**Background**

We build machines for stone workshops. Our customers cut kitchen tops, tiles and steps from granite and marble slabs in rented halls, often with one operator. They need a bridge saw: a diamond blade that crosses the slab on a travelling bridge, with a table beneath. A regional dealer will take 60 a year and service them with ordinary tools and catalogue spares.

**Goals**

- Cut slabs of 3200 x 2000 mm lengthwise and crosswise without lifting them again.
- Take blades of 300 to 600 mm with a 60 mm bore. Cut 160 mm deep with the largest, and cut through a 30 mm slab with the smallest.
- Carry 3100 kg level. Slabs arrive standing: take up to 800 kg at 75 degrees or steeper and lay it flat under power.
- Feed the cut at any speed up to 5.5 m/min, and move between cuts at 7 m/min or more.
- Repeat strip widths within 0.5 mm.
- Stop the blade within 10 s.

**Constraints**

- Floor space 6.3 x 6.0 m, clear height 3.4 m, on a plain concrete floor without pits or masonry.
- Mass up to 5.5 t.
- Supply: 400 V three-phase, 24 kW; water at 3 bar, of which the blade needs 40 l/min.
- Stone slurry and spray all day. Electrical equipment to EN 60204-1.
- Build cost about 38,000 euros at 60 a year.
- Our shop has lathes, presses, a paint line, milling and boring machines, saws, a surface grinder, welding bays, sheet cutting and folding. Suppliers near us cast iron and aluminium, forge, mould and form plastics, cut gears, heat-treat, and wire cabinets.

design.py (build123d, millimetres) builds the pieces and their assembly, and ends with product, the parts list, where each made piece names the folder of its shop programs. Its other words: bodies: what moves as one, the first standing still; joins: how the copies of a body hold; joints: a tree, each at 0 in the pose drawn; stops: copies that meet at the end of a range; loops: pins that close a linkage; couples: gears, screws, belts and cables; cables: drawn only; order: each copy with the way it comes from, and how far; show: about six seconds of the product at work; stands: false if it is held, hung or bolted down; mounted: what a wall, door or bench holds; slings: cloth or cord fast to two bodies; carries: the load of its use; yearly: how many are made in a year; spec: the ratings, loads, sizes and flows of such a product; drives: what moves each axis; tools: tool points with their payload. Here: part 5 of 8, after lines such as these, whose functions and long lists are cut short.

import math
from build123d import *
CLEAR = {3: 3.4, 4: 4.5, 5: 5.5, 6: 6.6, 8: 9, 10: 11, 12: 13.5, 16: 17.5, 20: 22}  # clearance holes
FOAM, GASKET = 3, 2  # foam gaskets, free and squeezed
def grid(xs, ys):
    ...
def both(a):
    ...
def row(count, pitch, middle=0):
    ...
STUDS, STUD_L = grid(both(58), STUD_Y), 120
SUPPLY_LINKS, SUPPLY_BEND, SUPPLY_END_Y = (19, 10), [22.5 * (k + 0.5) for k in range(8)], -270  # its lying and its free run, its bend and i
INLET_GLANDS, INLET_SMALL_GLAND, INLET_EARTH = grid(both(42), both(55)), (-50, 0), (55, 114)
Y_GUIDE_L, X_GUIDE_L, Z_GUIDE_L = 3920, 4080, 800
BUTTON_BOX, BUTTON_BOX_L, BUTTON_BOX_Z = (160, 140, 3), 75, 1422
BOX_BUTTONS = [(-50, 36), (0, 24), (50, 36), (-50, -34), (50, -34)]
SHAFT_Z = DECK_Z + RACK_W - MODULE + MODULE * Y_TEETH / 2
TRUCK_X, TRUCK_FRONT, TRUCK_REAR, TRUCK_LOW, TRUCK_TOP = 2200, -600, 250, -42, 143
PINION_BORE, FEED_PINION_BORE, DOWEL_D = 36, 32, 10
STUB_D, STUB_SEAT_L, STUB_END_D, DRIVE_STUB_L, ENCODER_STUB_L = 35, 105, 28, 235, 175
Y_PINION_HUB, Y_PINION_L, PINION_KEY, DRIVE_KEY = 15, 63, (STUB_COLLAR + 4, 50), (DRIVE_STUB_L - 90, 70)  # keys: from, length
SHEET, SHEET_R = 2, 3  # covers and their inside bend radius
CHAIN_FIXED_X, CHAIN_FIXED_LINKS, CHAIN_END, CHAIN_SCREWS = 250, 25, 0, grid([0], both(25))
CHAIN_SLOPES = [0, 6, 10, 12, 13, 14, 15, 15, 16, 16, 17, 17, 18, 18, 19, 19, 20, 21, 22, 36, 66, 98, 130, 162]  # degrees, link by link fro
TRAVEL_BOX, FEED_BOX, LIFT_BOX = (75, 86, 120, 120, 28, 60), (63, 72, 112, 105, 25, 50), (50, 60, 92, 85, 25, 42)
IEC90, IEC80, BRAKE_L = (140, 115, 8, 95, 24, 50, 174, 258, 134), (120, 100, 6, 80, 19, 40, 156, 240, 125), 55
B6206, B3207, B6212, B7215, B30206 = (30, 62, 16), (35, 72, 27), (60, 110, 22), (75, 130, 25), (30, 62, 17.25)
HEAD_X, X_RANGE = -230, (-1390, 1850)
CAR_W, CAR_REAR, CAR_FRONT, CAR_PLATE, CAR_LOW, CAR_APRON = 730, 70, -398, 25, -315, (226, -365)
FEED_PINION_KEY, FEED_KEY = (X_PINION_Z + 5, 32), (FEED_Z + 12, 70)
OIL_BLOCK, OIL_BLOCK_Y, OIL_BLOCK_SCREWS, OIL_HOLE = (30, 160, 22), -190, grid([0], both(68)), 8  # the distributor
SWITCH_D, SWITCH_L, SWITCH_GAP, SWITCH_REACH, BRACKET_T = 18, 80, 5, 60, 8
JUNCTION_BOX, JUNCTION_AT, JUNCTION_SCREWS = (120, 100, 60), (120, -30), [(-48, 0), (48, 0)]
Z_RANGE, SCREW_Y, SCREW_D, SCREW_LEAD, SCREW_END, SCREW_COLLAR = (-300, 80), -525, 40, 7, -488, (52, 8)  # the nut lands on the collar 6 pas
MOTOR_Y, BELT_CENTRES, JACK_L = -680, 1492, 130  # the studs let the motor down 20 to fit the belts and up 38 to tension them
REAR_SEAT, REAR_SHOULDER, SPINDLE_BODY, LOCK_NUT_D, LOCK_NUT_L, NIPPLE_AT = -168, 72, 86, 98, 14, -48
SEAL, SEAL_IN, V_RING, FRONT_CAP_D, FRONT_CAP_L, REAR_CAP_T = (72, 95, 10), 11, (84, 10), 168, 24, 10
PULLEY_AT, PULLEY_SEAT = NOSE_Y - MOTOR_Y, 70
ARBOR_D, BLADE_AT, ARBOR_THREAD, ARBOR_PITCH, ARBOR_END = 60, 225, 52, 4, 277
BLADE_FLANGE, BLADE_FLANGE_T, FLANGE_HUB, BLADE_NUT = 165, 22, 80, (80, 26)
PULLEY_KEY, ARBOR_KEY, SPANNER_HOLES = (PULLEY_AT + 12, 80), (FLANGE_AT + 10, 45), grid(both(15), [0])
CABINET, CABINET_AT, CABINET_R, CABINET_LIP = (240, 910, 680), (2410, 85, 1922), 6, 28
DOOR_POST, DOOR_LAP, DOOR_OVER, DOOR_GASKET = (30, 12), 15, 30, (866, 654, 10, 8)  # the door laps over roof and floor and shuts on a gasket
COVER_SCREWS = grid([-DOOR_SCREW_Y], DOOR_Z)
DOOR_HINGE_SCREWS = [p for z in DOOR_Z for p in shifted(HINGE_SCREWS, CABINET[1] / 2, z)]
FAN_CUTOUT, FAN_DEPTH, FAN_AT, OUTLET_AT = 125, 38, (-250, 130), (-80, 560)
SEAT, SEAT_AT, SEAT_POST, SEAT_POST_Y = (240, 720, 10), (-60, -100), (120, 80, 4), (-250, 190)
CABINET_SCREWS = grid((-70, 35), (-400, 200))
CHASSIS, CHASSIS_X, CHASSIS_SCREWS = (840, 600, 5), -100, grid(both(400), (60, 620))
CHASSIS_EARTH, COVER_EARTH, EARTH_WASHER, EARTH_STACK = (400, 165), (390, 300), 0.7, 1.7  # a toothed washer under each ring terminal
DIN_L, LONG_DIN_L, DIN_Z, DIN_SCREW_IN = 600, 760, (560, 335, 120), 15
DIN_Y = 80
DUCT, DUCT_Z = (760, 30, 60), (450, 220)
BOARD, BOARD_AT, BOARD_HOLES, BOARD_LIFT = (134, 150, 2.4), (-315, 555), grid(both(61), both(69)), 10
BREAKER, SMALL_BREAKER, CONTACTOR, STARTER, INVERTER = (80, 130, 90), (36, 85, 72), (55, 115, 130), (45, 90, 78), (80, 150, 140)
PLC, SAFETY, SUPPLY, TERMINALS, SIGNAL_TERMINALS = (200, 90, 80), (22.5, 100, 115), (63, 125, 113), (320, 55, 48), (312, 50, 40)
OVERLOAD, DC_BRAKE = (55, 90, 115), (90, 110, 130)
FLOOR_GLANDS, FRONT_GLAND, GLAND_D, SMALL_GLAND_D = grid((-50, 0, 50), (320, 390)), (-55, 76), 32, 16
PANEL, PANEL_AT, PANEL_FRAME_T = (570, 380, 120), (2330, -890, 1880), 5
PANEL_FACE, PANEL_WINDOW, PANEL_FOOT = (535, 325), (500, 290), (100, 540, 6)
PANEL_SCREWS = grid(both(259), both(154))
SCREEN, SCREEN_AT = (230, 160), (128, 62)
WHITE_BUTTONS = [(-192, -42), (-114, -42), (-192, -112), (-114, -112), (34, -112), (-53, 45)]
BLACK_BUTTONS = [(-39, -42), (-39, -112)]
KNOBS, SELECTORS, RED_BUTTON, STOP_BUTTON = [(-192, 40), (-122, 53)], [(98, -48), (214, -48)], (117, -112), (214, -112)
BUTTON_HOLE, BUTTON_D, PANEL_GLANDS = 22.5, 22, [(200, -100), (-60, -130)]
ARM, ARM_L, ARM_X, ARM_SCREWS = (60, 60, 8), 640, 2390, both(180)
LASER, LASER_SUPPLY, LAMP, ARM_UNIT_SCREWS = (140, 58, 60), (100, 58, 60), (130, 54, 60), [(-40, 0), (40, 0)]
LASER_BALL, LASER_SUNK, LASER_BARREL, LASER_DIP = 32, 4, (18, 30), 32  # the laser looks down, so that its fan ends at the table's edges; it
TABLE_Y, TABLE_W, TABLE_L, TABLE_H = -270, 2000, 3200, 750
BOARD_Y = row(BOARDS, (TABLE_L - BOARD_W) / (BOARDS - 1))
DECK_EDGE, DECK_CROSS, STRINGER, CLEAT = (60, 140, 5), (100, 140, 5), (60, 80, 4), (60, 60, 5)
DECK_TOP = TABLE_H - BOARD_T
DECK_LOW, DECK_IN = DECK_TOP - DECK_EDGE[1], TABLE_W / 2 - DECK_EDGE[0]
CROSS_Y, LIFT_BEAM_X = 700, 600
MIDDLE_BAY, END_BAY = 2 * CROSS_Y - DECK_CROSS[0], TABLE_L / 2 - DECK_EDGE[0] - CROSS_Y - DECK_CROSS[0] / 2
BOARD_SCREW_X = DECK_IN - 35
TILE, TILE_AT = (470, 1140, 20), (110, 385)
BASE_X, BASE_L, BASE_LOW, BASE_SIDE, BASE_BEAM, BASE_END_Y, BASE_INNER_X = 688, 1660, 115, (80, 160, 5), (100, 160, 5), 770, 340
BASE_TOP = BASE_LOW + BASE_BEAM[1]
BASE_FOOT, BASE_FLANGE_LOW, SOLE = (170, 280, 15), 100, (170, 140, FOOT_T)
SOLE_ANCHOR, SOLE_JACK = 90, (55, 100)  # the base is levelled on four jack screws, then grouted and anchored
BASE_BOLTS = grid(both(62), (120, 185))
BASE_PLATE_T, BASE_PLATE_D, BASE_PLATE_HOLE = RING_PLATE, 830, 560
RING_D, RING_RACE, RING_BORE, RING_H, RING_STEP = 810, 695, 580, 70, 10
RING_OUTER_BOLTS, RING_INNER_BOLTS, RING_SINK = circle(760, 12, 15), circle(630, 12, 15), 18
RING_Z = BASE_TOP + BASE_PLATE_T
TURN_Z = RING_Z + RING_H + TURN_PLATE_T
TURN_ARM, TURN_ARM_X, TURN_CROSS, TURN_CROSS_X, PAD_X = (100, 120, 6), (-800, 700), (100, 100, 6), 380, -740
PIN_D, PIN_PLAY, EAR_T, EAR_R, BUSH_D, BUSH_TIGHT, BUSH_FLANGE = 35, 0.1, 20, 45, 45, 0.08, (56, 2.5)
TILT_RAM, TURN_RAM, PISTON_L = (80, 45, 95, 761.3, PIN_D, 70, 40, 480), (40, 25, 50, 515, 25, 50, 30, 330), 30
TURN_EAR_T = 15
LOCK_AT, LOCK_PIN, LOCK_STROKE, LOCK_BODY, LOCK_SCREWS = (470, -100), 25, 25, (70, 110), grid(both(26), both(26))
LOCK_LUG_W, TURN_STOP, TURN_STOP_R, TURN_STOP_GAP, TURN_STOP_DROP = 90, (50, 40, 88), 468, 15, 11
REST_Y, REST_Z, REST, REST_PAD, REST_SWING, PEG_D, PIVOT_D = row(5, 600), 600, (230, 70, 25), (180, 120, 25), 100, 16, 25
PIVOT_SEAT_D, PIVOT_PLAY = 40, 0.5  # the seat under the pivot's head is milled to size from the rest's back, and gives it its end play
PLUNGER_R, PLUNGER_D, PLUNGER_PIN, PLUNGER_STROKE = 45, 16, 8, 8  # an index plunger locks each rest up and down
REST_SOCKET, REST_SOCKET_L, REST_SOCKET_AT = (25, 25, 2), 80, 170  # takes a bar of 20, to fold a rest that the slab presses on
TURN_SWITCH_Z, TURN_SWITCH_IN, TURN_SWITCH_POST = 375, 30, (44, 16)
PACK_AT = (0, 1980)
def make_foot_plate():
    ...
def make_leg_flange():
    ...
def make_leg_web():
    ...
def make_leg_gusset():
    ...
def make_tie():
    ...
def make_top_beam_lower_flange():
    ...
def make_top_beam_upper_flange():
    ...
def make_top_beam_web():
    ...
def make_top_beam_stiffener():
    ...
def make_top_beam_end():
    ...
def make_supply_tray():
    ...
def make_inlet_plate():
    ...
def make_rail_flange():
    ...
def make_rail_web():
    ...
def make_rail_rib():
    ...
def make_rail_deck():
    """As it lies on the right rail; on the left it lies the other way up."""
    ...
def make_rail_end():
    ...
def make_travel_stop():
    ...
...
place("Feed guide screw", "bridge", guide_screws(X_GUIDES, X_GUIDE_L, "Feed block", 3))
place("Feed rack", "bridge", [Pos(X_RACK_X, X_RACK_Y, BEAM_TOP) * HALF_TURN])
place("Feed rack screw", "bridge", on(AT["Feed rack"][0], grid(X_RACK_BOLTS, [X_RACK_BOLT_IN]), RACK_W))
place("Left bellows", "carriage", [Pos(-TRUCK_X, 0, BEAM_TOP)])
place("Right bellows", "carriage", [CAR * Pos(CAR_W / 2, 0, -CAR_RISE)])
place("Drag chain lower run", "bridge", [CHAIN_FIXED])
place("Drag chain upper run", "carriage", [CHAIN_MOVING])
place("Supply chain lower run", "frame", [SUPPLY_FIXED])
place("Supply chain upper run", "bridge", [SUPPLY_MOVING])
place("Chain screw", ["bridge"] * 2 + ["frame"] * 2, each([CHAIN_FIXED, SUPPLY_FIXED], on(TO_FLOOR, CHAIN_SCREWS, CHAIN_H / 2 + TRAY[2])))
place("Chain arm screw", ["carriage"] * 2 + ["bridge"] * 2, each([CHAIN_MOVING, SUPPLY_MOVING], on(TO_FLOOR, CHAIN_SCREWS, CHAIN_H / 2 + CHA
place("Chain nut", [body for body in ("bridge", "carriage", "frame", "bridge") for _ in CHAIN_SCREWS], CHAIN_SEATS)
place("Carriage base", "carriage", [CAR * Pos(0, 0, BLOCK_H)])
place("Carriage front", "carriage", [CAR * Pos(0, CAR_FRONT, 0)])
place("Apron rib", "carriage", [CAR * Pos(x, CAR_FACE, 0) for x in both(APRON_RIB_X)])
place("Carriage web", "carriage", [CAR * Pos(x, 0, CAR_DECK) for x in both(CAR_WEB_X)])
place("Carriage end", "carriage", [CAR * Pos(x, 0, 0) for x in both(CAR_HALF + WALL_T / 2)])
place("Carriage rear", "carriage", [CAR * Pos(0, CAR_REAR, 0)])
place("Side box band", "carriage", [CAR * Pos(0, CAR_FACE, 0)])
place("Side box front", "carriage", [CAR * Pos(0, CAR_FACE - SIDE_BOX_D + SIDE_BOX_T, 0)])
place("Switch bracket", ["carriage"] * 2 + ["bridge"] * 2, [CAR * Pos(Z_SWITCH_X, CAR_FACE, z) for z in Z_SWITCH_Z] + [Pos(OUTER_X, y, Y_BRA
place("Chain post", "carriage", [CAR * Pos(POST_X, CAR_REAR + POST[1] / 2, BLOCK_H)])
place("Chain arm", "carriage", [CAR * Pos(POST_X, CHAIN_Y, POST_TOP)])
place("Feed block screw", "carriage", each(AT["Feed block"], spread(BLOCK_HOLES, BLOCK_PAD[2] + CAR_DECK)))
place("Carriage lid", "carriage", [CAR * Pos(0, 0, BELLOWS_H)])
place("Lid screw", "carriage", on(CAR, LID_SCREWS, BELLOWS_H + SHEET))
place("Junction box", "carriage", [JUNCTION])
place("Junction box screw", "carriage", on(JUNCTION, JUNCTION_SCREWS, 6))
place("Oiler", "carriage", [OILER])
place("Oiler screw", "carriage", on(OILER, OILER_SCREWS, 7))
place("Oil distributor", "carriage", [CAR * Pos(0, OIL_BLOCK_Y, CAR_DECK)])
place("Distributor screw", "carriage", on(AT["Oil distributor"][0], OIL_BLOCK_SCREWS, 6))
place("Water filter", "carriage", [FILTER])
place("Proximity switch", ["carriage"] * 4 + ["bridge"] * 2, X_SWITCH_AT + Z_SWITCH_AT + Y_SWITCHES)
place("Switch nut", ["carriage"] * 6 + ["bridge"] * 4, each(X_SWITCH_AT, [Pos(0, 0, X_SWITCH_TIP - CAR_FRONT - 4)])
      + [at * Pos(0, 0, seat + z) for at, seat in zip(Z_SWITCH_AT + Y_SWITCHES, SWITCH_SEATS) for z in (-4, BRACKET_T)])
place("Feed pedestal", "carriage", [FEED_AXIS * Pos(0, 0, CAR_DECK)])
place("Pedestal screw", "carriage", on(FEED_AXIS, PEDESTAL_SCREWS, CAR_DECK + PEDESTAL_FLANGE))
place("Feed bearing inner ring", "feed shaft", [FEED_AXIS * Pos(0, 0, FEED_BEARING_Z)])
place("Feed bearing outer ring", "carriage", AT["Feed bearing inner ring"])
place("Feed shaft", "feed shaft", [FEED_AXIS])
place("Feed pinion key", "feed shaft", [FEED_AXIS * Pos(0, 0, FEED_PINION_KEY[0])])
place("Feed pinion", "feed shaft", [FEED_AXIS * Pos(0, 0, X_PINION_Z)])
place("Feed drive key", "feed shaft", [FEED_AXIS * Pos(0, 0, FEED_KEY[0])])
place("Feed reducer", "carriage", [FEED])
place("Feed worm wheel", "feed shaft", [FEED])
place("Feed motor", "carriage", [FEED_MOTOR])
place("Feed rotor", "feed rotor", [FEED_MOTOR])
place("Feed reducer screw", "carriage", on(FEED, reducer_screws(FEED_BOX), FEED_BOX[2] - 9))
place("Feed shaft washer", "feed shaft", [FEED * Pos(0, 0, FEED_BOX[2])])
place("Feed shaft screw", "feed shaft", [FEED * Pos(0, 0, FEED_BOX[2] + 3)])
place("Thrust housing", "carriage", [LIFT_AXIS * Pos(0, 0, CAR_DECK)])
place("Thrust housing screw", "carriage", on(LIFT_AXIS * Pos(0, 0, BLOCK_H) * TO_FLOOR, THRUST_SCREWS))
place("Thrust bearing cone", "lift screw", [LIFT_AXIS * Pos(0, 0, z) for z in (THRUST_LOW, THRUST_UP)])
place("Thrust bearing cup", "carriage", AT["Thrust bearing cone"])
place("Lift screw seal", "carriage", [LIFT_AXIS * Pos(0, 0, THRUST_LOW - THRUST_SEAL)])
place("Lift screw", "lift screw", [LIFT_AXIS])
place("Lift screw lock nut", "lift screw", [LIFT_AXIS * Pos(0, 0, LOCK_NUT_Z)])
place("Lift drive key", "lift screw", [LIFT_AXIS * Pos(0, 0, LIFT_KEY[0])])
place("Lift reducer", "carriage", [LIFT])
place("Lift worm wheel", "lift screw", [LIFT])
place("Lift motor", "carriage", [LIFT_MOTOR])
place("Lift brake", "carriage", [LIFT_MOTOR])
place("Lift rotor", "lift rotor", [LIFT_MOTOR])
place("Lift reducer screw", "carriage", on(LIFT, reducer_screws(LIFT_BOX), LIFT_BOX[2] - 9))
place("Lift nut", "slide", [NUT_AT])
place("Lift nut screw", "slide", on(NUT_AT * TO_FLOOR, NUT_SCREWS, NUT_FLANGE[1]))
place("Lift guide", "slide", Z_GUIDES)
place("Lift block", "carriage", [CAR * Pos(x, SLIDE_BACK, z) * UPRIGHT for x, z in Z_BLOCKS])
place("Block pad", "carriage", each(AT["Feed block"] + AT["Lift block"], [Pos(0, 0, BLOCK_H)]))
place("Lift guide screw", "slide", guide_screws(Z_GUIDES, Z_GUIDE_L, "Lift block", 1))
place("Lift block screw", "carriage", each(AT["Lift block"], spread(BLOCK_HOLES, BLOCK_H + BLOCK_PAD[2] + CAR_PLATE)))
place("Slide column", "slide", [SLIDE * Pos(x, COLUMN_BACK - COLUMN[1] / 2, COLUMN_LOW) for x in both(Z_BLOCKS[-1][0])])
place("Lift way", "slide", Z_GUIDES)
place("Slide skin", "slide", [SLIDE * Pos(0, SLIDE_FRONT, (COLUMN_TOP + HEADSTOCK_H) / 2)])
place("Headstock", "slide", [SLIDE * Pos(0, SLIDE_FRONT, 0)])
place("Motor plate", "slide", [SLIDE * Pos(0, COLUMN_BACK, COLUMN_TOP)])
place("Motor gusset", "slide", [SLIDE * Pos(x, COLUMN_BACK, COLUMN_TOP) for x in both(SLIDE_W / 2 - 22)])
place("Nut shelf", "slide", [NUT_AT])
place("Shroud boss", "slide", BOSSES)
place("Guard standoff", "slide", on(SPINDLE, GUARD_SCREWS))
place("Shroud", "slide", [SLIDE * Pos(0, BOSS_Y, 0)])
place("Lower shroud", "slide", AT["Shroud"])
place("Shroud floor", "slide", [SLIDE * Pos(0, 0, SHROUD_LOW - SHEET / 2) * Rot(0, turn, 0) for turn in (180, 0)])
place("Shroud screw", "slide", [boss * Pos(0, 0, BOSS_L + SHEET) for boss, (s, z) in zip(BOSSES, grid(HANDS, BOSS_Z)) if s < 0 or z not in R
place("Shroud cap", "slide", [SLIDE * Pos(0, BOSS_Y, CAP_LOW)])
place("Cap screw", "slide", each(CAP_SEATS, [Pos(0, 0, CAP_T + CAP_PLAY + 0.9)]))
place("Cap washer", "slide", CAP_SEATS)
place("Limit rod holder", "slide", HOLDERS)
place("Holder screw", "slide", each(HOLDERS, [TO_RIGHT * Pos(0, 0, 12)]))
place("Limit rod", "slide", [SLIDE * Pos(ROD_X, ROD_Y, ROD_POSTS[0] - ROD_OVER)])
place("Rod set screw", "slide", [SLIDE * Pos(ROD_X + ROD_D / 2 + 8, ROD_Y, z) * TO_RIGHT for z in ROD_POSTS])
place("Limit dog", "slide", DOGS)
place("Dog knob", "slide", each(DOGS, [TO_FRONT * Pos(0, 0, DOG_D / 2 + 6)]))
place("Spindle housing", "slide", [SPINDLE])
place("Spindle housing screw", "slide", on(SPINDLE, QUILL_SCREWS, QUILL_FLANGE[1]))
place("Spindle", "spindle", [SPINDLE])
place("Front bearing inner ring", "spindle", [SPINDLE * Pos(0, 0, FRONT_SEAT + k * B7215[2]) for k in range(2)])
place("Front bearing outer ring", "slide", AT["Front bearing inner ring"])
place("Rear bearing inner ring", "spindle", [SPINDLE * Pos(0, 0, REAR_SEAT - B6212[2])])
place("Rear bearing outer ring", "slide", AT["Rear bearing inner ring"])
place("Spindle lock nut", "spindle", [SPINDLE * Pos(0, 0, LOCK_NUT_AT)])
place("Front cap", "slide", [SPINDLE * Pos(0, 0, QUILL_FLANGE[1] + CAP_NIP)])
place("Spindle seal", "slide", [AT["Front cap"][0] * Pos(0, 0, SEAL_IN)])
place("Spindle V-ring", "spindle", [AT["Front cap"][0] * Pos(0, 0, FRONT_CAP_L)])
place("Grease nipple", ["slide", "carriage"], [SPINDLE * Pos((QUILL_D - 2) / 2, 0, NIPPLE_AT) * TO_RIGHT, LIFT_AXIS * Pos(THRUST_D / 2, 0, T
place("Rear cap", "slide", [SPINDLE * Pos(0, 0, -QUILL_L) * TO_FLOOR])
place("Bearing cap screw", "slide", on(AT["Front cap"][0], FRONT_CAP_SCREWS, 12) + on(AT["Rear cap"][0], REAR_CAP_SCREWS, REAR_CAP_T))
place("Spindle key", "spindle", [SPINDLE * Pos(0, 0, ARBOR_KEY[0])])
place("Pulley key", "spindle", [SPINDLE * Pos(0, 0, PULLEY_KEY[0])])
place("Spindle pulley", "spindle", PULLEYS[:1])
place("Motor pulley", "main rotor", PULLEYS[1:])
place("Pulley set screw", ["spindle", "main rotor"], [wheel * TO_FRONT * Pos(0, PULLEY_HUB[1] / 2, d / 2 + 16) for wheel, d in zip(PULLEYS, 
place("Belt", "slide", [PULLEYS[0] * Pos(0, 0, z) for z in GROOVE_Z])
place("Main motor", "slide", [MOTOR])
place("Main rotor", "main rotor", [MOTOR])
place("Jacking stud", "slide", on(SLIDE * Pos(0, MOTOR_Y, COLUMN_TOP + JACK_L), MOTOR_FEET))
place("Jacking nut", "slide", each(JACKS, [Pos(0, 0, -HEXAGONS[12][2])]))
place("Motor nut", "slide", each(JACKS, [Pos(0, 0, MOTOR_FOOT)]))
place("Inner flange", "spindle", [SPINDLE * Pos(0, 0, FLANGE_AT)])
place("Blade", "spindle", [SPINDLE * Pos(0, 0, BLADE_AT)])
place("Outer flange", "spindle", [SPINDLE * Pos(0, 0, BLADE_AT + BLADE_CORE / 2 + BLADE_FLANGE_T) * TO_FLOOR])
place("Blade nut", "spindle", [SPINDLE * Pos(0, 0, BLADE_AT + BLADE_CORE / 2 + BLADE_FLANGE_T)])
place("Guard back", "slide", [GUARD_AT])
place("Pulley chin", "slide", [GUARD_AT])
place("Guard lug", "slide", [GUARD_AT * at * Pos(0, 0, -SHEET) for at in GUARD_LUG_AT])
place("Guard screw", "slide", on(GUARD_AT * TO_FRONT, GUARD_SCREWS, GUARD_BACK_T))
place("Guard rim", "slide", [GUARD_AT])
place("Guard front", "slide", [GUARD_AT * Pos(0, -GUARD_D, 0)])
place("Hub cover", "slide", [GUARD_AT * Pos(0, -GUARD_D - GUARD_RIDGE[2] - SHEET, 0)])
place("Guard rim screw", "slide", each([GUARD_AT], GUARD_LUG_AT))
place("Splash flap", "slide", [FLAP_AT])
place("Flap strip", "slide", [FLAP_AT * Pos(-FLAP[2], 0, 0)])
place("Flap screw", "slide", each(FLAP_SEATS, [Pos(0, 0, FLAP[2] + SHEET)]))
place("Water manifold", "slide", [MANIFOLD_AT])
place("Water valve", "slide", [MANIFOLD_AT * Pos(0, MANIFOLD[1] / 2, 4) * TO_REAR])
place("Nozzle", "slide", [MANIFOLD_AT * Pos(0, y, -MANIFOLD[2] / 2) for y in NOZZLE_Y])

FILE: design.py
# Cabinet
place("Cabinet post", "bridge", [Pos(CABINET_AT[0] + SEAT_AT[0], y, SHAFT_Z + TRUCK_TOP) for y in SEAT_POST_Y])
place("Cabinet seat", "bridge", [CAB * Pos(*SEAT_AT, 0)])
place("Cabinet body", "bridge", [CAB])
place("Door post", "bridge", [CAB * Pos(CABINET[0] / 2, 0, CABINET[2] / 2) * TO_RIGHT * turn * Pos(DOOR_POST_Y, 0) for turn in (HALF_TURN, Pos())])
place("Cabinet end", "bridge", CAB_ENDS)
place("Chassis boss", "bridge", on(CAB * TO_RIGHT, CHASSIS_SCREWS, CHASSIS_X - CHASSIS_BOSS_L))
place("Cabinet screw", "bridge", on(CAB, CABINET_SCREWS, SHEET))
place("Chassis", "bridge", [CAB * Pos(CHASSIS_X, 0, 0)])
place("Chassis screw", "bridge", on(GEAR, CHASSIS_SCREWS))
place("Din rail", "bridge", on(GEAR, [(DIN_Y, DIN_Z[0])]))
place("Long din rail", "bridge", on(GEAR, grid([0], DIN_Z[1:])))
place("Duct", "bridge", on(GEAR, grid([0], DUCT_Z)))
place("Din rail screw", "bridge", on(GEAR, DIN_HOLES, 1) + on(GEAR, DUCT_HOLES, 2))
place("Inverter", "bridge", on(GEAR, grid(row(3, 90, -80), DIN_Z[:1])))
place("Main breaker", "bridge", on(GEAR, [(110, DIN_Z[0])]))
place("Motor starter", "bridge", on(GEAR, [(185, DIN_Z[0])]))
place("Pump starter", "bridge", on(GEAR, [(235, DIN_Z[0])]))
place("Control breaker", "bridge", on(GEAR, [(-335, DIN_Z[2])]))
place("Power supply", "bridge", on(GEAR, [(320, DIN_Z[0])]))
place("Contactor", "bridge", on(GEAR, grid(row(5, 60, -60), DIN_Z[1:2])))
place("Overload relay", "bridge", on(GEAR, [(-240, DIN_Z[1])]))
place("Spindle brake", "bridge", on(GEAR, [(-318, DIN_Z[1])]))
place("PLC", "bridge", on(GEAR, [(197, DIN_Z[1])]))
place("Safety relay", "bridge", on(GEAR, [(320, DIN_Z[1])]))

place("Terminal row", "bridge", on(GEAR, [(190, DIN_Z[2])]))
place("Signal terminal row", "bridge", on(GEAR, [(-145, DIN_Z[2])]))
place("Board standoff", "bridge", on(GEAR * Pos(*BOARD_AT), BOARD_HOLES))
place("Power board", "bridge", [GEAR * Pos(*BOARD_AT, BOARD_LIFT)])
place("Board screw", "bridge", on(AT["Power board"][0], BOARD_HOLES, BOARD[2]))
place("Gland", ["bridge"] * len(GLANDS) + ["frame"] * len(INLET_GLANDS), GLANDS + on(INLET_FACE, INLET_GLANDS))
place("Gland nut", "bridge", each(GLANDS, BEHIND_SHEET))
place("Cabinet cover", "bridge", [CAB * Pos(CABINET[0] / 2 + GASKET, 0, 0)])
place("Door gasket", "bridge", [COVER_FACE * Pos(0, CABINET[2] / 2, -SHEET)])
place("Door hinge", "bridge", DOOR_HINGES)
place("Door hinge screw", "bridge", on(COVER_FACE, DOOR_HINGE_SCREWS))
place("Door spacer", "bridge", COVER_SEATS)
place("Filter fan", "bridge", on(COVER_FACE, [FAN_AT]))
place("Outlet filter", "bridge", on(COVER_FACE, [OUTLET_AT]))
place("Cabinet cover screw", "bridge", on(COVER_FACE, COVER_SCREWS))
place("Earth screw", ["frame", "bridge", "bridge"], each(EARTH_SEATS[:2], [Pos(0, 0, EARTH_STACK)]) + on(COVER_FACE, [COVER_EARTH]))
place("Earth lug", BODY["Earth screw"], each(EARTH_SEATS, [Pos(0, 0, EARTH_WASHER)]))
place("Earth washer", BODY["Earth screw"], EARTH_SEATS)
place("Earth nut", "bridge", [EARTH_SEATS[2] * Pos(0, 0, EARTH_STACK)])
place("Weld nut", ["carriage"] * len(JUNCTION_SCREWS) + ["slide"] * len(CAP_SEATS + FLAP_SEATS), each(on(JUNCTION, JUNCTION_SCREWS) + CAP_SEATS + FLAP_SEATS, BEHIND_SHEET))

# Control panel and laser
place("Panel arm", "bridge", [Pos(ARM_X, TRUCK_FRONT, ARM_Z)])
place("Panel shell", "bridge", [PANEL_FRAME])
place("Panel end", "bridge", [PANEL_FRAME * Pos(0, y, 0) for y in both((PANEL[0] - SHEET) / 2)])
place("Panel frame", "bridge", [PANEL_FRAME])
place("Panel foot", "bridge", [PANEL_FRAME * Pos(ARM_X - PANEL_AT[0], 0, SHEET - PANEL[1] / 2)])
place("Panel screw", "bridge", on(AT["Panel foot"][0], grid([0], ARM_SCREWS), PANEL_FOOT[2]))
place("Panel face", "bridge", [PANEL_FRAME * Pos(-GASKET, 0, 0)])
place("Panel gasket", "bridge", [FACE * Pos(0, 0, -SHEET)])
place("Panel spacer", "bridge", on(FACE, PANEL_SCREWS, -SHEET - GASKET))
place("Panel face screw", "bridge", on(FACE, PANEL_SCREWS))
place("Touch screen", "bridge", on(FACE, [SCREEN_AT]))
place("Touch display", "bridge", on(FACE, [SCREEN_AT], 5))
place("Screen screw", "bridge", on(FACE, SCREEN_SCREWS, 7))
place("Screen nut", "bridge", each(on(FACE, SCREEN_SCREWS), BEHIND_SHEET))
place("White button", ["bridge"] * len(WHITE_BUTTONS) + ["frame"] * len(BOX_BUTTONS), on(FACE, WHITE_BUTTONS) + on(BOX_FACE, BOX_BUTTONS))
place("Black button", "bridge", on(FACE, BLACK_BUTTONS))
place("Red button", "bridge", on(FACE, [RED_BUTTON]))
place("Speed knob", "bridge", on(FACE, KNOBS))
place("Selector", "bridge", on(FACE, SELECTORS))
place("Emergency stop", ["bridge", "frame"], [*on(FACE, [STOP_BUTTON]), BOX_STOP])
place("Operator nut", ["bridge"] * len(PANEL_BUTTONS) + ["frame"] * len(BOX_BUTTONS) + ["carriage", "frame"],
      each(on(FACE, PANEL_BUTTONS) + on(BOX_FACE, BOX_BUTTONS) + [FILTER, BOX_STOP * Pos(0, 0, SHEET - BUTTON_BOX[2])], BEHIND_SHEET))
place("Line laser", "bridge", [ARM_UNITS[0] * Pos(0, 0, LASER[2] - LASER_SUNK) * Rot(LASER_DIP, 0, 0)])
place("Laser mount", "bridge", ARM_UNITS[:1])
place("Laser supply", "bridge", ARM_UNITS[1:2])
place("Work lamp", "bridge", ARM_UNITS[2:])
place("Arm unit screw", "bridge", each(ARM_UNITS, spread(ARM_UNIT_SCREWS, 6)))

# Table base
place("Base side beam", "frame", [TABLE * Pos(x, 0, BASE_TOP - BASE_SIDE[1] / 2) for x in both(BASE_X)])
place("Base end beam", "frame", [TABLE * Pos(0, y, BASE_TOP - BASE_BEAM[1] / 2) for y in both(BASE_END_Y)])
place("Base inner beam", "frame", [TABLE * Pos(x, 0, BASE_TOP - BASE_BEAM[1] / 2) for x in both(BASE_INNER_X)])
place("Base flange", "frame", CORNERS)
place("Base foot", "frame", each(CORNERS, [Pos(0, -BASE_FOOT[2], 0)]))
place("Base sole", "frame", SOLES)
place("Jack screw", "frame", each(SOLES, [Pos(*SOLE_JACK, 40)]))
place("Base bolt", "frame", each(SOLES, on(TO_FRONT, BASE_BOLTS)))
place("Base plate", "frame", [TABLE * Pos(0, 0, BASE_TOP)])
place("Turn stop", "frame", [TABLE * Pos(0, 0, RING_Z) * stop for stop in TURN_STOPS])
place("Turn stop bolt", "frame", each(STOP_BOLTS, [Pos(0, 0, 80 - TURN_STOP_GAP - TURN_STOP[1] / 2)]))
place("Turn stop nut", "frame", each(STOP_BOLTS, [Pos(0, 0, TURN_STOP[1] / 2)]))
place("Turn switch post", "frame", [TABLE * at * Pos(TURN_SWITCH_IN, 0, TURN_SWITCH_Z) for at in TURN_SWITCHES])
place("Table switch", ["frame", "frame", "turning frame"], TABLE_SWITCHES)
place("Table switch nut", [body for body in BODY["Table switch"] for _ in HANDS], [at * Pos(0, 0, seat + z) for at, seat in zip(TABLE_SWITCHES, TABLE_SWITCH_SEATS) for z in (-4, BRACKET_T)])
place("Turn ear", "frame", [TURN_ANCHOR * Pos(0, 0, z) for z in both((TURN_PIN_GRIP - TURN_EAR_T) / 2)])
place("Turn cylinder barrel", "turn barrel", [TURN_RAM_AT])
place("Turn cylinder rod", "turn rod", [TURN_RAM_AT * Pos(TURN_OUT, 0, 0)])
place("Turn pin", "frame", [TURN_PIN])
place("Small circlip", ["frame", "turning frame"], [TURN_PIN * Pos(0, 0, TURN_PIN_GRIP + 0.35), CRANK * Pos(0, 0, CRANK_L + TURN_RAM[6] + 1.05)])
place("Lock cylinder", "frame", [LOCK])
place("Lock pin", "lock pin", [LOCK])
place("Lock guide", "frame", [LOCK * Pos(0, 0, BASE_PLATE_T)])
place("Lock screw", "frame", on(LOCK, LOCK_SCREWS, BASE_PLATE_T + LOCK_GUIDE_L - 9))
place("Slewing outer ring", "frame", [TABLE * Pos(0, 0, RING_Z)])
place("Slewing inner ring", "turning frame", AT["Slewing outer ring"])
place("Outer ring screw", "frame", on(TABLE, RING_OUTER_BOLTS, RING_Z + RING_H - RING_STEP - RING_SINK))
place("Power pack", "frame", [Pos(*PACK_AT, 0)])

# Turning frame
place("Turn plate", "turning frame", [TABLE * Pos(0, 0, RING_Z + RING_H)])
place("Inner ring screw", "turning frame", on(TABLE, RING_INNER_BOLTS, TURN_Z))
place("Crank post", "turning frame", [CRANK])
place("Turn cross beam", "turning frame", [TABLE * Pos(x, 0, TURN_Z + TURN_CROSS[1] / 2) for x in both(TURN_CROSS_X)])
place("Turn arm", "turning frame", [TABLE * Pos(TURN_ARM_X[0], y, TURN_Z + TURN_ARM[1] / 2) for y in both(CROSS_Y)])
place("Deck pad", "turning frame", [TABLE * Pos(PAD_X, y, TURN_Z + TURN_ARM[1]) for y in both(CROSS_Y)])
place("Deck switch bracket", "turning frame", [DECK_BRACKET * facing((0, 1, 0), (0, 0, 1))])
place("Hinge cheek", "turning frame", each(HINGES, [Pos(0, y, 0) for y in both((TURN_ARM[0] + EAR_T) / 2)]))
place("Ram foot ear", "turning frame", each(RAM_FEET, [Pos(0, y, 0) for y in EAR_OFF]))
place("Tilt cylinder barrel", ["tilt barrel 1", "tilt barrel 2"], TILT_RAMS)
place("Tilt cylinder rod", ["tilt rod 1", "tilt rod 2"], each(TILT_RAMS, [Pos(TILT_OUT, 0, 0)]))
place("Ram pin", ["turning frame"] * 2 + ["deck"] * 2, RAM_PINS)
place("Hinge pin", "turning frame", HINGE_PINS)
place("Circlip", BODY["Ram pin"] + BODY["Hinge pin"], each(RAM_PINS, [Pos(0, 0, RAM_PIN_GRIP + 0.35)]) + each(HINGE_PINS, [Pos(0, 0, HINGE_PIN_GRIP + 0.35)]))

# Deck
place("Deck side", "deck", [TABLE * Rot(0, 0, a) * Pos(0, EDGE_IN - TABLE_W / 2, EDGE_Z) for a in both(90)])
place("Deck end", "deck", [TABLE * Rot(0, 0, a) * Pos(0, EDGE_IN - TABLE_L / 2, EDGE_Z) for a in (0, 180)])
place("Deck cross", "deck", [TABLE * Pos(0, y, EDGE_Z) for y in both(CROSS_Y)])
place("Deck lift beam", "deck", [TABLE * Pos(LIFT_BEAM_X, 0, EDGE_Z) * QUARTER])
place("Middle stringer", "deck", [TABLE * Pos(0, 0, STRINGER_Z) * QUARTER])
place("End stringer", "deck", [TABLE * Pos(0, y, STRINGER_Z) * QUARTER for y in both(CROSS_Y + (DECK_CROSS[0] + END_BAY) / 2)])
place("Board cleat", "deck", [TABLE * Pos(s * DECK_IN, y, DECK_TOP) * turn for s, turn in zip(HANDS, (Rot(180, 0, 0), Rot(0, 180, 0))) for y in BOARD_SCREW_Y])
place("Deck ear", "deck", [at * Pos(0, y, 0) for at, off in zip(HINGES, DECK_EAR_OFF) for y in both(off - EAR_T / 2)])
place("Hinge bush", "deck", [at * way * Pos(0, 0, off) for at, off in zip(HINGES, DECK_EAR_OFF) for way in (TO_FRONT, TO_REAR)])
place("Ram head ear", "deck", each(RAM_HEADS, [Pos(0, y, 0) * HALF_TURN for y in EAR_OFF]))
place("Rest pad", "deck", RESTS)
place("Rest peg", "deck", each(RESTS, on(TO_RIGHT, PEGS, REST_PAD[2])))
place("Slab rest", REST_BODIES, each(RESTS, [Pos(REST_PAD[2] + PIVOT_PLAY / 2, 0, 0)]))
place("Rest socket", REST_BODIES, each(AT["Slab rest"], [Pos(REST[2] + REST_SOCKET[0] / 2, REST_SOCKET_AT, 0)]))
place("Plunger body", REST_BODIES, each(AT["Slab rest"], [TO_RIGHT * Pos(PLUNGER_R, 0, REST[2])]))
place("Plunger pin", PLUNGER_BODIES, AT["Plunger body"])
place("Rest pivot", "deck", each(RESTS, [TO_RIGHT * Pos(0, 0, REST_PAD[2] + REST[2])]))
place("Deck board", "deck", [TABLE * Pos(0, y, DECK_TOP) * Rot(0, 0, 180 * (y > 0)) for y in BOARD_Y])
place("Coach screw", "deck", [TABLE * Pos(x, y, DECK_TOP - CLEAT[2]) * TO_FLOOR for x in both(BOARD_SCREW_X) for y in BOARD_SCREW_Y])
place("Tile", "deck", [TABLE * Pos(*TILE_AT, TABLE_H)])


def copies(piece, name):
    return [at * piece for at in AT[name]]


if __name__ == "__main__":
    assembly = Compound(children=[
        *copies(make_foot_plate(), "Foot plate"),  # Foot plate
        *copies(make_leg_flange(), "Leg flange"),  # Leg flange
        *copies(make_leg_web(), "Leg web"),  # Leg web
        *copies(make_leg_gusset(), "Leg gusset"),  # Leg gusset
        *copies(make_tie(), "Tie"),  # Tie
        *copies(make_top_beam_lower_flange(), "Top beam lower flange"),  # Top beam lower flange
        *copies(make_top_beam_web(), "Top beam web"),  # Top beam web
        *copies(make_top_beam_upper_flange(), "Top beam upper flange"),  # Top beam upper flange
        *copies(make_top_beam_stiffener(), "Top beam stiffener"),  # Top beam stiffener
        *copies(make_top_beam_end(), "Top beam end"),  # Top beam end
        *copies(make_supply_tray(), "Supply tray"),  # Supply tray
        *copies(make_inlet_plate(), "Inlet plate"),  # Inlet plate
        *copies(make_inlet_box(), "Inlet box"),  # Inlet box
        *copies(make_cap_screw(6, 14), "Inlet screw"),  # Inlet screw
        *copies(make_stud(20, 65), "Anchor"),  # Anchor
        *copies(make_nut(20), "Anchor nut"),  # Anchor nut
        *copies(make_stud(16, STUD_L), "Levelling stud"),  # Levelling stud
        *copies(make_nut(16), "Stud lock nut"),  # Stud lock nut
        *copies(make_nut(16), "Levelling nut"),  # Levelling nut
        *copies(make_nut(16), "Rail nut"),  # Rail nut
        *copies(make_rail_flange(), "Rail flange"),  # Rail flange
        *copies(make_rail_web(), "Rail web"),  # Rail web
        *copies(make_rail_rib(), "Rail rib"),  # Rail rib
        *copies(make_rail_deck(), "Rail deck"),  # Rail deck
        *copies(make_travel_stop(), "Travel stop"),  # Travel stop
        *copies(make_rail_wall(), "Rail wall"),  # Rail wall
        *copies(make_rail_end(), "Rail end"),  # Rail end
        *copies(make_limit_flag(), "Limit flag"),  # Limit flag
        *copies(make_button_box(), "Button box"),  # Button box
        *copies(make_button_box_pillar(), "Button box pillar"),  # Button box pillar
        *copies(make_button_box_face(), "Button box face"),  # Button box face
        *copies(make_gasket(*BUTTON_BOX[:2], 1.5 * BUTTON_BOX[2], BUTTON_BOX[2]), "Button box gasket"),  # Button box gasket
        *copies(make_button_screw(5, 10), "Button box screw"),  # Button box screw
        *copies(make_gland(SMALL_GLAND_D), "Small gland"),  # Small gland
        *copies(make_nut(SMALL_GLAND_D, 20, 5), "Small gland nut"),  # Small gland nut
        *copies(make_guide(Y_GUIDE_L), "Travel guide"),  # Travel guide
        *copies(make_guide_block(), "Travel block"),  # Travel block
        *copies(make_cap_screw(8, 25), "Travel guide screw"),  # Travel guide screw
        *copies(make_travel_rack(), "Travel rack"),  # Travel rack
        *copies(make_bolt(8, 25), "Travel rack bolt"),  # Travel rack bolt
        *copies(make_rail_cover(COVER_L[0]), "Rail cover"),  # Rail cover
        *copies(make_rail_cover(COVER_L[1]), "Rear rail cover"),  # Rear rail cover
        *copies(make_cover_case(), "Cover case"),  # Cover case
        *copies(make_button_screw(6, 16), "Cover case screw"),  # Cover case screw
        *copies(make_buffer(), "Travel buffer"),  # Travel buffer
        *copies(make_cover_clamp(), "Cover clamp"),  # Cover clamp
        *copies(make_button_screw(8, 12), "Cover clamp screw"),  # Cover clamp screw
        *copies(make_saddle(), "Saddle"),  # Saddle
        *copies(make_saddle_spacer(), "Saddle spacer"),  # Saddle spacer
        *copies(make_cheek_shim(), "Cheek shim"),  # Cheek shim
        *copies(make_cap_screw(8, 80), "Saddle screw"),  # Saddle screw
        *copies(make_truck_inner_plate(), "Truck inner plate"),  # Truck inner plate
        *copies(make_truck_cheek(), "Truck cheek"),  # Truck cheek
        *copies(make_truck_end_wall(), "Truck end wall"),  # Truck end wall
        *copies(make_truck_top(), "Truck top"),  # Truck top
        *copies(make_truck_lid(), "Truck lid"),  # Truck lid
        *copies(make_button_screw(5, 10), "Truck lid screw"),  # Truck lid screw
        *copies(make_supply_hanger(), "Supply hanger"),  # Supply hanger
        *copies(make_supply_shelf(), "Supply shelf"),  # Supply shelf
        *copies(make_cap_screw(12, 35), "Cheek screw"),  # Cheek screw
        *copies(make_bearing_unit_housing(), "Bearing unit housing"),  # Bearing unit housing
        *copies(make_bearing_unit_insert(), "Bearing unit insert"),  # Bearing unit insert
        *copies(make_cap_screw(14, 35), "Bearing unit screw"),  # Bearing unit screw
        *copies(make_cross_shaft(), "Cross shaft"),  # Cross shaft
        *copies(make_shaft_coupling(), "Shaft coupling"),  # Shaft coupling
        *copies(make_drive_stub(), "Drive stub"),  # Drive stub
        *copies(make_encoder_stub(), "Encoder stub"),  # Encoder stub
        *copies(make_key(PINION_BORE, PINION_KEY[1]), "Travel pinion key"),  # Travel pinion key
        *copies(make_travel_pinion(), "Travel pinion"),  # Travel pinion
        *copies(make_inner_ring(B3207), "Shaft bearing inner ring"),  # Shaft bearing inner ring
        *copies(make_outer_ring(B3207), "Shaft bearing outer ring"),  # Shaft bearing outer ring
        *copies(make_shaft_hub(), "Shaft hub"),  # Shaft hub
        *copies(make_cap_screw(8, 25), "Shaft hub screw"),  # Shaft hub screw
        *copies(make_key(STUB_END_D, DRIVE_KEY[1]), "Travel drive key"),  # Travel drive key
        *copies(make_reducer(TRAVEL_BOX, IEC90, -1), "Travel reducer"),  # Travel reducer
        *copies(make_worm_wheel(TRAVEL_BOX), "Travel worm wheel"),  # Travel worm wheel
        *copies(make_motor(IEC90, BRAKE_L), "Travel motor"),  # Travel motor
        *copies(make_motor_brake(IEC90), "Travel brake"),  # Travel brake
        *copies(make_worm_rotor(TRAVEL_BOX, IEC90, BRAKE_L), "Travel rotor"),  # Travel rotor
        *copies(make_cap_screw(8, 130), "Travel reducer screw"),  # Travel reducer screw
        *copies(make_encoder(), "Encoder"),  # Encoder
        *copies(make_encoder_hub(), "Encoder hub"),  # Encoder hub
        *copies(make_cap_screw(8, 16), "Encoder screw"),  # Encoder screw
        *copies(make_set_screw(6, 6), "Collar set screw"),  # Collar set screw
        *copies(make_splash_plate(), "Splash plate"),  # Splash plate
        *copies(make_bolt(20, 20), "Truck plug"),  # Truck plug
        *copies(make_button_screw(8, 16), "Splash plate screw"),  # Splash plate screw
        *copies(make_hood(), "Hood"),  # Hood
        *copies(make_hood_end(), "Hood end"),  # Hood end
        *copies(make_hood_lug(), "Hood lug"),  # Hood lug
        *copies(make_cap_screw(8, 16), "Hood screw"),  # Hood screw
        *copies(make_bridge_beam(), "Bridge beam"),  # Bridge beam
        *copies(make_feed_way(), "Feed way"),  # Feed way
        *copies(make_upper_face_bar(), "Upper face bar"),  # Upper face bar
        *copies(make_middle_face_bar(), "Middle face bar"),  # Middle face bar
        *copies(make_lower_face_bar(), "Lower face bar"),  # Lower face bar
        *copies(make_beam_flange(), "Beam flange"),  # Beam flange
        *copies(make_cap_screw(16, 45), "Beam screw"),  # Beam screw
        *copies(make_stud(DOWEL_D + 0.01, 40), "Beam dowel"),  # Beam dowel
        *copies(make_buffer_post(), "Buffer post"),  # Buffer post
        *copies(make_buffer(), "Feed buffer"),  # Feed buffer
        *copies(make_tray_arm(), "Tray arm"),  # Tray arm
        *copies(make_chain_tray(), "Chain tray"),  # Chain tray
        *copies(make_stop_track(), "Stop track"),  # Stop track
        *copies(make_track_strip(), "Track strip"),  # Track strip
        *copies(make_countersunk_screw(5, 20), "Track screw"),  # Track screw
        *copies(make_stop_block(), "Stop block"),  # Stop block
        *copies(make_set_screw(6, 25), "Stop block screw"),  # Stop block screw
        *copies(make_guide(X_GUIDE_L), "Feed guide"),  # Feed guide
        *copies(make_guide_block(), "Feed block"),  # Feed block
        *copies(make_cap_screw(8, 25), "Feed guide screw"),  # Feed guide screw
        *copies(make_feed_rack(), "Feed rack"),  # Feed rack
        *copies(make_cap_screw(8, 40), "Feed rack screw"),  # Feed rack screw
        *copies(make_bellows(TRUCK_X + HEAD_X - CAR_W / 2), "Left bellows"),  # Left bellows
        *copies(make_bellows(TRUCK_X - HEAD_X - CAR_W / 2), "Right bellows"),  # Right bellows
        *copies(make_chain_run([0] * CHAIN_FIXED_LINKS, 3), "Drag chain lower run"),  # Drag chain lower run
        *copies(make_chain_run(CHAIN_SLOPES), "Drag chain upper run"),  # Drag chain upper run
        *copies(make_chain_run([0] * SUPPLY_LINKS[0] + [-slope for slope in SUPPLY_BEND[:2]]), "Supply chain lower run"),  # Supply chain lower run
        *copies(make_chain_run([0] * SUPPLY_LINKS[1] + SUPPLY_BEND[:-3]), "Supply chain upper run"),  # Supply chain upper run
        *copies(make_cap_screw(6, 16), "Chain screw"),  # Chain screw
        *copies(make_cap_screw(6, 20), "Chain arm screw"),  # Chain arm screw
        *copies(make_nut(6), "Chain nut"),  # Chain nut
        *copies(make_carriage_base(), "Carriage base"),  # Carriage base
        *copies(make_carriage_front(), "Carriage front"),  # Carriage front
        *copies(make_apron_rib(), "Apron rib"),  # Apron rib
        *copies(make_carriage_web(), "Carriage web"),  # Carriage web
        *copies(make_carriage_end(), "Carriage end"),  # Carriage end
        *copies(make_carriage_rear(), "Carriage rear"),  # Carriage rear
        *copies(make_side_box_band(), "Side box band"),  # Side box band
        *copies(make_side_box_front(), "Side box front"),  # Side box front
        *copies(make_switch_bracket(), "Switch bracket"),  # Switch bracket
        *copies(make_chain_post(), "Chain post"),  # Chain post
        *copies(make_chain_arm(), "Chain arm"),  # Chain arm
        *copies(make_cap_screw(8, 40), "Feed block screw"),  # Feed block screw
        *copies(make_carriage_lid(), "Carriage lid"),  # Carriage lid
        *copies(make_button_screw(5, 10), "Lid screw"),  # Lid screw
        *copies(make_boxed_unit(JUNCTION_BOX, JUNCTION_SCREWS, 5), "Junction box"),  # Junction box
        *copies(make_cap_screw(5, 16), "Junction box screw"),  # Junction box screw
        *copies(make_oiler(), "Oiler"),  # Oiler
        *copies(make_cap_screw(5, 12), "Oiler screw"),  # Oiler screw
        *copies(make_boxed_unit(OIL_BLOCK, OIL_BLOCK_SCREWS, 6), "Oil distributor"),  # Oil distributor
        *copies(make_cap_screw(6, 16), "Distributor screw"),  # Distributor screw
        *copies(make_water_filter(), "Water filter"),  # Water filter
        *copies(make_proximity_switch(), "Proximity switch"),  # Proximity switch
        *copies(make_nut(SWITCH_D, 24, 4), "Switch nut"),  # Switch nut
        *copies(make_feed_pedestal(), "Feed pedestal"),  # Feed pedestal
        *copies(make_cap_screw(8, 30), "Pedestal screw"),  # Pedestal screw
        *copies(make_inner_ring(B6206), "Feed bearing inner ring"),  # Feed bearing inner ring
        *copies(make_outer_ring(B6206), "Feed bearing outer ring"),  # Feed bearing outer ring
        *copies(make_feed_shaft(), "Feed shaft"),  # Feed shaft
        *copies(make_key(FEED_PINION_BORE, FEED_PINION_KEY[1]), "Feed pinion key"),  # Feed pinion key
        *copies(make_feed_pinion(), "Feed pinion"),  # Feed pinion
        *copies(make_key(FEED_BOX[4], FEED_KEY[1]), "Feed drive key"),  # Feed drive key
        *copies(make_reducer(FEED_BOX, IEC90), "Feed reducer"),  # Feed reducer
        *copies(make_worm_wheel(FEED_BOX), "Feed worm wheel"),  # Feed worm wheel
        *copies(make_motor(IEC90), "Feed motor"),  # Feed motor
        *copies(make_worm_rotor(FEED_BOX, IEC90), "Feed rotor"),  # Feed rotor
        *copies(make_cap_screw(8, 120), "Feed reducer screw"),  # Feed reducer screw
        *copies(make_ring(CLEAR[8], 36, 3), "Feed shaft washer"),  # Feed shaft washer
        *copies(make_cap_screw(8, 20), "Feed shaft screw"),  # Feed shaft screw
        *copies(make_thrust_housing(), "Thrust housing"),  # Thrust housing
        *copies(make_cap_screw(10, 40), "Thrust housing screw"),  # Thrust housing screw
        *copies(make_inner_ring(B30206), "Thrust bearing cone"),  # Thrust bearing cone
        *copies(make_outer_ring(B30206), "Thrust bearing cup"),  # Thrust bearing cup
        *copies(make_ring(SCREW_D, B30206[1], 10), "Lift screw seal"),  # Lift screw seal
        *copies(make_lift_screw(), "Lift screw"),  # Lift screw

        *copies(make_bearing_nut(B30206[0], *LIFT_LOCK_NUT), "Lift screw lock nut"),  # Lift screw lock nut
        *copies(make_key(LIFT_BOX[4], LIFT_KEY[1]), "Lift drive key"),  # Lift drive key
        *copies(make_reducer(LIFT_BOX, IEC80), "Lift reducer"),  # Lift reducer
        *copies(make_worm_wheel(LIFT_BOX), "Lift worm wheel"),  # Lift worm wheel
        *copies(make_motor(IEC80, BRAKE_L), "Lift motor"),  # Lift motor
        *copies(make_motor_brake(IEC80), "Lift brake"),  # Lift brake
        *copies(make_worm_rotor(LIFT_BOX, IEC80, BRAKE_L), "Lift rotor"),  # Lift rotor
        *copies(make_cap_screw(8, 100), "Lift reducer screw"),  # Lift reducer screw
        *copies(make_lift_nut(), "Lift nut"),  # Lift nut
        *copies(make_cap_screw(8, 35), "Lift nut screw"),  # Lift nut screw
        *copies(make_guide(Z_GUIDE_L), "Lift guide"),  # Lift guide
        *copies(make_guide_block(), "Lift block"),  # Lift block
        *copies(make_block_pad(), "Block pad"),  # Block pad
        *copies(make_cap_screw(8, 25), "Lift guide screw"),  # Lift guide screw
        *copies(make_cap_screw(8, 40), "Lift block screw"),  # Lift block screw
        *copies(make_slide_column(), "Slide column"),  # Slide column
        *copies(make_lift_way(), "Lift way"),  # Lift way
        *copies(make_slide_skin(), "Slide skin"),  # Slide skin
        *copies(make_headstock(), "Headstock"),  # Headstock
        *copies(make_motor_plate(), "Motor plate"),  # Motor plate
        *copies(make_motor_gusset(), "Motor gusset"),  # Motor gusset
        *copies(make_nut_shelf(), "Nut shelf"),  # Nut shelf
        *copies(make_shroud_boss(), "Shroud boss"),  # Shroud boss
        *copies(make_guard_standoff(), "Guard standoff"),  # Guard standoff
        *copies(make_shroud(), "Shroud"),  # Shroud
        *copies(make_lower_shroud(), "Lower shroud"),  # Lower shroud
        *copies(make_shroud_floor(), "Shroud floor"),  # Shroud floor
        *copies(make_button_screw(8, 16), "Shroud screw"),  # Shroud screw
        *copies(make_shroud_cap(), "Shroud cap"),  # Shroud cap
        *copies(make_button_screw(5, 12), "Cap screw"),  # Cap screw
        *copies(make_ring(5.3, 10, 1), "Cap washer"),  # Cap washer
        *copies(make_limit_rod_holder(), "Limit rod holder"),  # Limit rod holder
        *copies(make_cap_screw(8, 30), "Holder screw"),  # Holder screw
        *copies(make_limit_rod(), "Limit rod"),  # Limit rod
        *copies(make_set_screw(6, 8), "Rod set screw"),  # Rod set screw
        *copies(make_limit_dog(), "Limit dog"),  # Limit dog
        *copies(make_dog_knob(), "Dog knob"),  # Dog knob
        *copies(make_spindle_housing(), "Spindle housing"),  # Spindle housing
        *copies(make_cap_screw(10, 40), "Spindle housing screw"),  # Spindle housing screw
        *copies(make_spindle(), "Spindle"),  # Spindle
        *copies(make_inner_ring(B7215), "Front bearing inner ring"),  # Front bearing inner ring
        *copies(make_outer_ring(B7215), "Front bearing outer ring"),  # Front bearing outer ring
        *copies(make_inner_ring(B6212), "Rear bearing inner ring"),  # Rear bearing inner ring
        *copies(make_outer_ring(B6212), "Rear bearing outer ring"),  # Rear bearing outer ring
        *copies(make_bearing_nut(B7215[0], LOCK_NUT_D, LOCK_NUT_L), "Spindle lock nut"),  # Spindle lock nut
        *copies(make_front_cap(), "Front cap"),  # Front cap
        *copies(make_ring(*SEAL), "Spindle seal"),  # Spindle seal
        *copies(make_v_ring(), "Spindle V-ring"),  # Spindle V-ring
        *copies(make_grease_nipple(), "Grease nipple"),  # Grease nipple
        *copies(make_rear_cap(), "Rear cap"),  # Rear cap
        *copies(make_cap_screw(8, 25), "Bearing cap screw"),  # Bearing cap screw
        *copies(make_key(ARBOR_D, ARBOR_KEY[1]), "Spindle key"),  # Spindle key
        *copies(make_key(PULLEY_SEAT, PULLEY_KEY[1]), "Pulley key"),  # Pulley key
        *copies(make_spindle_pulley(), "Spindle pulley"),  # Spindle pulley
        *copies(make_motor_pulley(), "Motor pulley"),  # Motor pulley
        *copies(make_set_screw(8, 16), "Pulley set screw"),  # Pulley set screw
        *copies(make_belt(), "Belt"),  # Belt
        *copies(make_main_motor(), "Main motor"),  # Main motor
        *copies(make_main_rotor(), "Main rotor"),  # Main rotor
        *copies(make_stud(12, JACK_L), "Jacking stud"),  # Jacking stud
        *copies(make_nut(12), "Jacking nut"),  # Jacking nut
        *copies(make_nut(12), "Motor nut"),  # Motor nut
        *copies(make_inner_flange(), "Inner flange"),  # Inner flange
        *copies(make_blade(), "Blade"),  # Blade
        *copies(make_outer_flange(), "Outer flange"),  # Outer flange
        *copies(make_nut(ARBOR_THREAD, *BLADE_NUT), "Blade nut"),  # Blade nut
        *copies(make_guard_back(), "Guard back"),  # Guard back
        *copies(make_pulley_chin(), "Pulley chin"),  # Pulley chin
        *copies(make_guard_lug(), "Guard lug"),  # Guard lug
        *copies(make_button_screw(10, 25), "Guard screw"),  # Guard screw
        *copies(make_guard_rim(), "Guard rim"),  # Guard rim
        *copies(make_guard_front(), "Guard front"),  # Guard front
        *copies(make_hub_cover(), "Hub cover"),  # Hub cover
        *copies(make_button_screw(8, 16), "Guard rim screw"),  # Guard rim screw
        *copies(make_splash_flap(), "Splash flap"),  # Splash flap
        *copies(make_flap_strip(), "Flap strip"),  # Flap strip
        *copies(make_button_screw(5, 16), "Flap screw"),  # Flap screw
        *copies(make_water_manifold(), "Water manifold"),  # Water manifold
        *copies(make_water_valve(), "Water valve"),  # Water valve
        *copies(make_nozzle(), "Nozzle"),  # Nozzle
        *copies(make_cabinet_post(), "Cabinet post"),  # Cabinet post
        *copies(make_cabinet_seat(), "Cabinet seat"),  # Cabinet seat
        *copies(make_cabinet_body(), "Cabinet body"),  # Cabinet body
        *copies(make_door_post(), "Door post"),  # Door post
        *copies(make_cabinet_end(), "Cabinet end"),  # Cabinet end
        *copies(make_chassis_boss(), "Chassis boss"),  # Chassis boss
        *copies(make_cap_screw(8, 12), "Cabinet screw"),  # Cabinet screw
        *copies(make_chassis(), "Chassis"),  # Chassis
        *copies(make_cap_screw(6, 12), "Chassis screw"),  # Chassis screw
        *copies(make_din_rail(DIN_L), "Din rail"),  # Din rail
        *copies(make_din_rail(LONG_DIN_L), "Long din rail"),  # Long din rail
        *copies(make_duct(), "Duct"),  # Duct
        *copies(make_button_screw(5, 8), "Din rail screw"),  # Din rail screw
        *copies(make_switchgear(INVERTER, 6), "Inverter"),  # Inverter
        *copies(make_switchgear(BREAKER, 3), "Main breaker"),  # Main breaker
        *copies(make_switchgear(STARTER, 3), "Motor starter"),  # Motor starter
        *copies(make_switchgear(STARTER, 3), "Pump starter"),  # Pump starter
        *copies(make_switchgear(SMALL_BREAKER, 2), "Control breaker"),  # Control breaker
        *copies(make_switchgear(SUPPLY, 4), "Power supply"),  # Power supply
        *copies(make_switchgear(CONTACTOR, 3), "Contactor"),  # Contactor
        *copies(make_switchgear(OVERLOAD, 3), "Overload relay"),  # Overload relay
        *copies(make_switchgear(DC_BRAKE, 4), "Spindle brake"),  # Spindle brake
        *copies(make_switchgear(PLC, 14), "PLC"),  # PLC
        *copies(make_switchgear(SAFETY, 4), "Safety relay"),  # Safety relay
        *copies(make_switchgear(TERMINALS, 32), "Terminal row"),  # Terminal row
        *copies(make_switchgear(SIGNAL_TERMINALS, 60), "Signal terminal row"),  # Signal terminal row
        *copies(make_board_standoff(), "Board standoff"),  # Board standoff
        *copies(make_power_board(), "Power board"),  # Power board
        *copies(make_cap_screw(3, 6), "Board screw"),  # Board screw
        *copies(make_gland(GLAND_D), "Gland"),  # Gland
        *copies(make_nut(GLAND_D, 39, 6), "Gland nut"),  # Gland nut
        *copies(make_cabinet_cover(), "Cabinet cover"),  # Cabinet cover
        *copies(make_gasket(*DOOR_GASKET), "Door gasket"),  # Door gasket
        *copies(make_door_hinge(), "Door hinge"),  # Door hinge
        *copies(make_button_screw(5, 8), "Door hinge screw"),  # Door hinge screw
        *copies(make_ring(5.3, 10, GASKET), "Door spacer"),  # Door spacer
        *copies(make_cabinet_filter(True), "Filter fan"),  # Filter fan
        *copies(make_cabinet_filter(False), "Outlet filter"),  # Outlet filter
        *copies(make_button_screw(5, 10), "Cabinet cover screw"),  # Cabinet cover screw
        *copies(make_cap_screw(6, 10), "Earth screw"),  # Earth screw
        *copies(make_ring(6.4, 12, EARTH_STACK - EARTH_WASHER), "Earth lug"),  # Earth lug
        *copies(make_ring(6.4, 11, EARTH_WASHER), "Earth washer"),  # Earth washer
        *copies(make_nut(6), "Earth nut"),  # Earth nut
        *copies(make_weld_nut(), "Weld nut"),  # Weld nut
        *copies(make_panel_arm(), "Panel arm"),  # Panel arm
        *copies(make_panel_shell(), "Panel shell"),  # Panel shell
        *copies(make_panel_end(), "Panel end"),  # Panel end
        *copies(make_panel_frame(), "Panel frame"),  # Panel frame
        *copies(make_panel_foot(), "Panel foot"),  # Panel foot
        *copies(make_cap_screw(8, 16), "Panel screw"),  # Panel screw
        *copies(make_panel_face(), "Panel face"),  # Panel face
        *copies(make_gasket(PANEL_WINDOW[0] + 10, PANEL_WINDOW[1] + 10, 13, 5), "Panel gasket"),  # Panel gasket
        *copies(make_ring(5.3, 10, GASKET), "Panel spacer"),  # Panel spacer
        *copies(make_button_screw(5, 10), "Panel face screw"),  # Panel face screw
        *copies(make_touch_screen(), "Touch screen"),  # Touch screen
        *copies(make_touch_display(), "Touch display"),  # Touch display
        *copies(make_cap_screw(4, 16), "Screen screw"),  # Screen screw
        *copies(make_nut(4), "Screen nut"),  # Screen nut
        *copies(make_operator(BUTTON_HEAD), "White button"),  # White button
        *copies(make_operator(BUTTON_HEAD), "Black button"),  # Black button
        *copies(make_operator(BUTTON_HEAD), "Red button"),  # Red button
        *copies(make_operator(KNOB_HEAD), "Speed knob"),  # Speed knob
        *copies(make_operator(SELECTOR_HEAD, (9, 34, 14)), "Selector"),  # Selector
        *copies(make_operator(STOP_HEAD), "Emergency stop"),  # Emergency stop
        *copies(make_nut(BUTTON_D, 28, 6), "Operator nut"),  # Operator nut
        *copies(make_line_laser(), "Line laser"),  # Line laser
        *copies(make_laser_mount(), "Laser mount"),  # Laser mount
        *copies(make_boxed_unit(LASER_SUPPLY, ARM_UNIT_SCREWS, 5), "Laser supply"),  # Laser supply
        *copies(make_boxed_unit(LAMP, ARM_UNIT_SCREWS, 5, lens=True), "Work lamp"),  # Work lamp
        *copies(make_cap_screw(5, 12), "Arm unit screw"),  # Arm unit screw
        *copies(make_base_side_beam(), "Base side beam"),  # Base side beam
        *copies(make_base_end_beam(), "Base end beam"),  # Base end beam
        *copies(make_base_inner_beam(), "Base inner beam"),  # Base inner beam
        *copies(make_base_flange(), "Base flange"),  # Base flange
        *copies(make_base_foot(), "Base foot"),  # Base foot
        *copies(make_base_sole(), "Base sole"),  # Base sole
        *copies(make_bolt(16, 40), "Jack screw"),  # Jack screw
        *copies(make_bolt(12, 35), "Base bolt"),  # Base bolt
        *copies(make_base_plate(), "Base plate"),  # Base plate
        *copies(make_turn_stop(), "Turn stop"),  # Turn stop
        *copies(make_bolt(12, 80), "Turn stop bolt"),  # Turn stop bolt
        *copies(make_nut(12), "Turn stop nut"),  # Turn stop nut
        *copies(make_turn_switch_post(), "Turn switch post"),  # Turn switch post
        *copies(make_proximity_switch(), "Table switch"),  # Table switch
        *copies(make_nut(SWITCH_D, 24, 4), "Table switch nut"),  # Table switch nut
        *copies(make_turn_ear(), "Turn ear"),  # Turn ear
        *copies(make_ram_barrel(TURN_RAM), "Turn cylinder barrel"),  # Turn cylinder barrel
        *copies(make_ram_rod(TURN_RAM), "Turn cylinder rod"),  # Turn cylinder rod
        *copies(make_turn_pin(), "Turn pin"),  # Turn pin
        *copies(make_circlip(TURN_RAM[4]), "Small circlip"),  # Small circlip
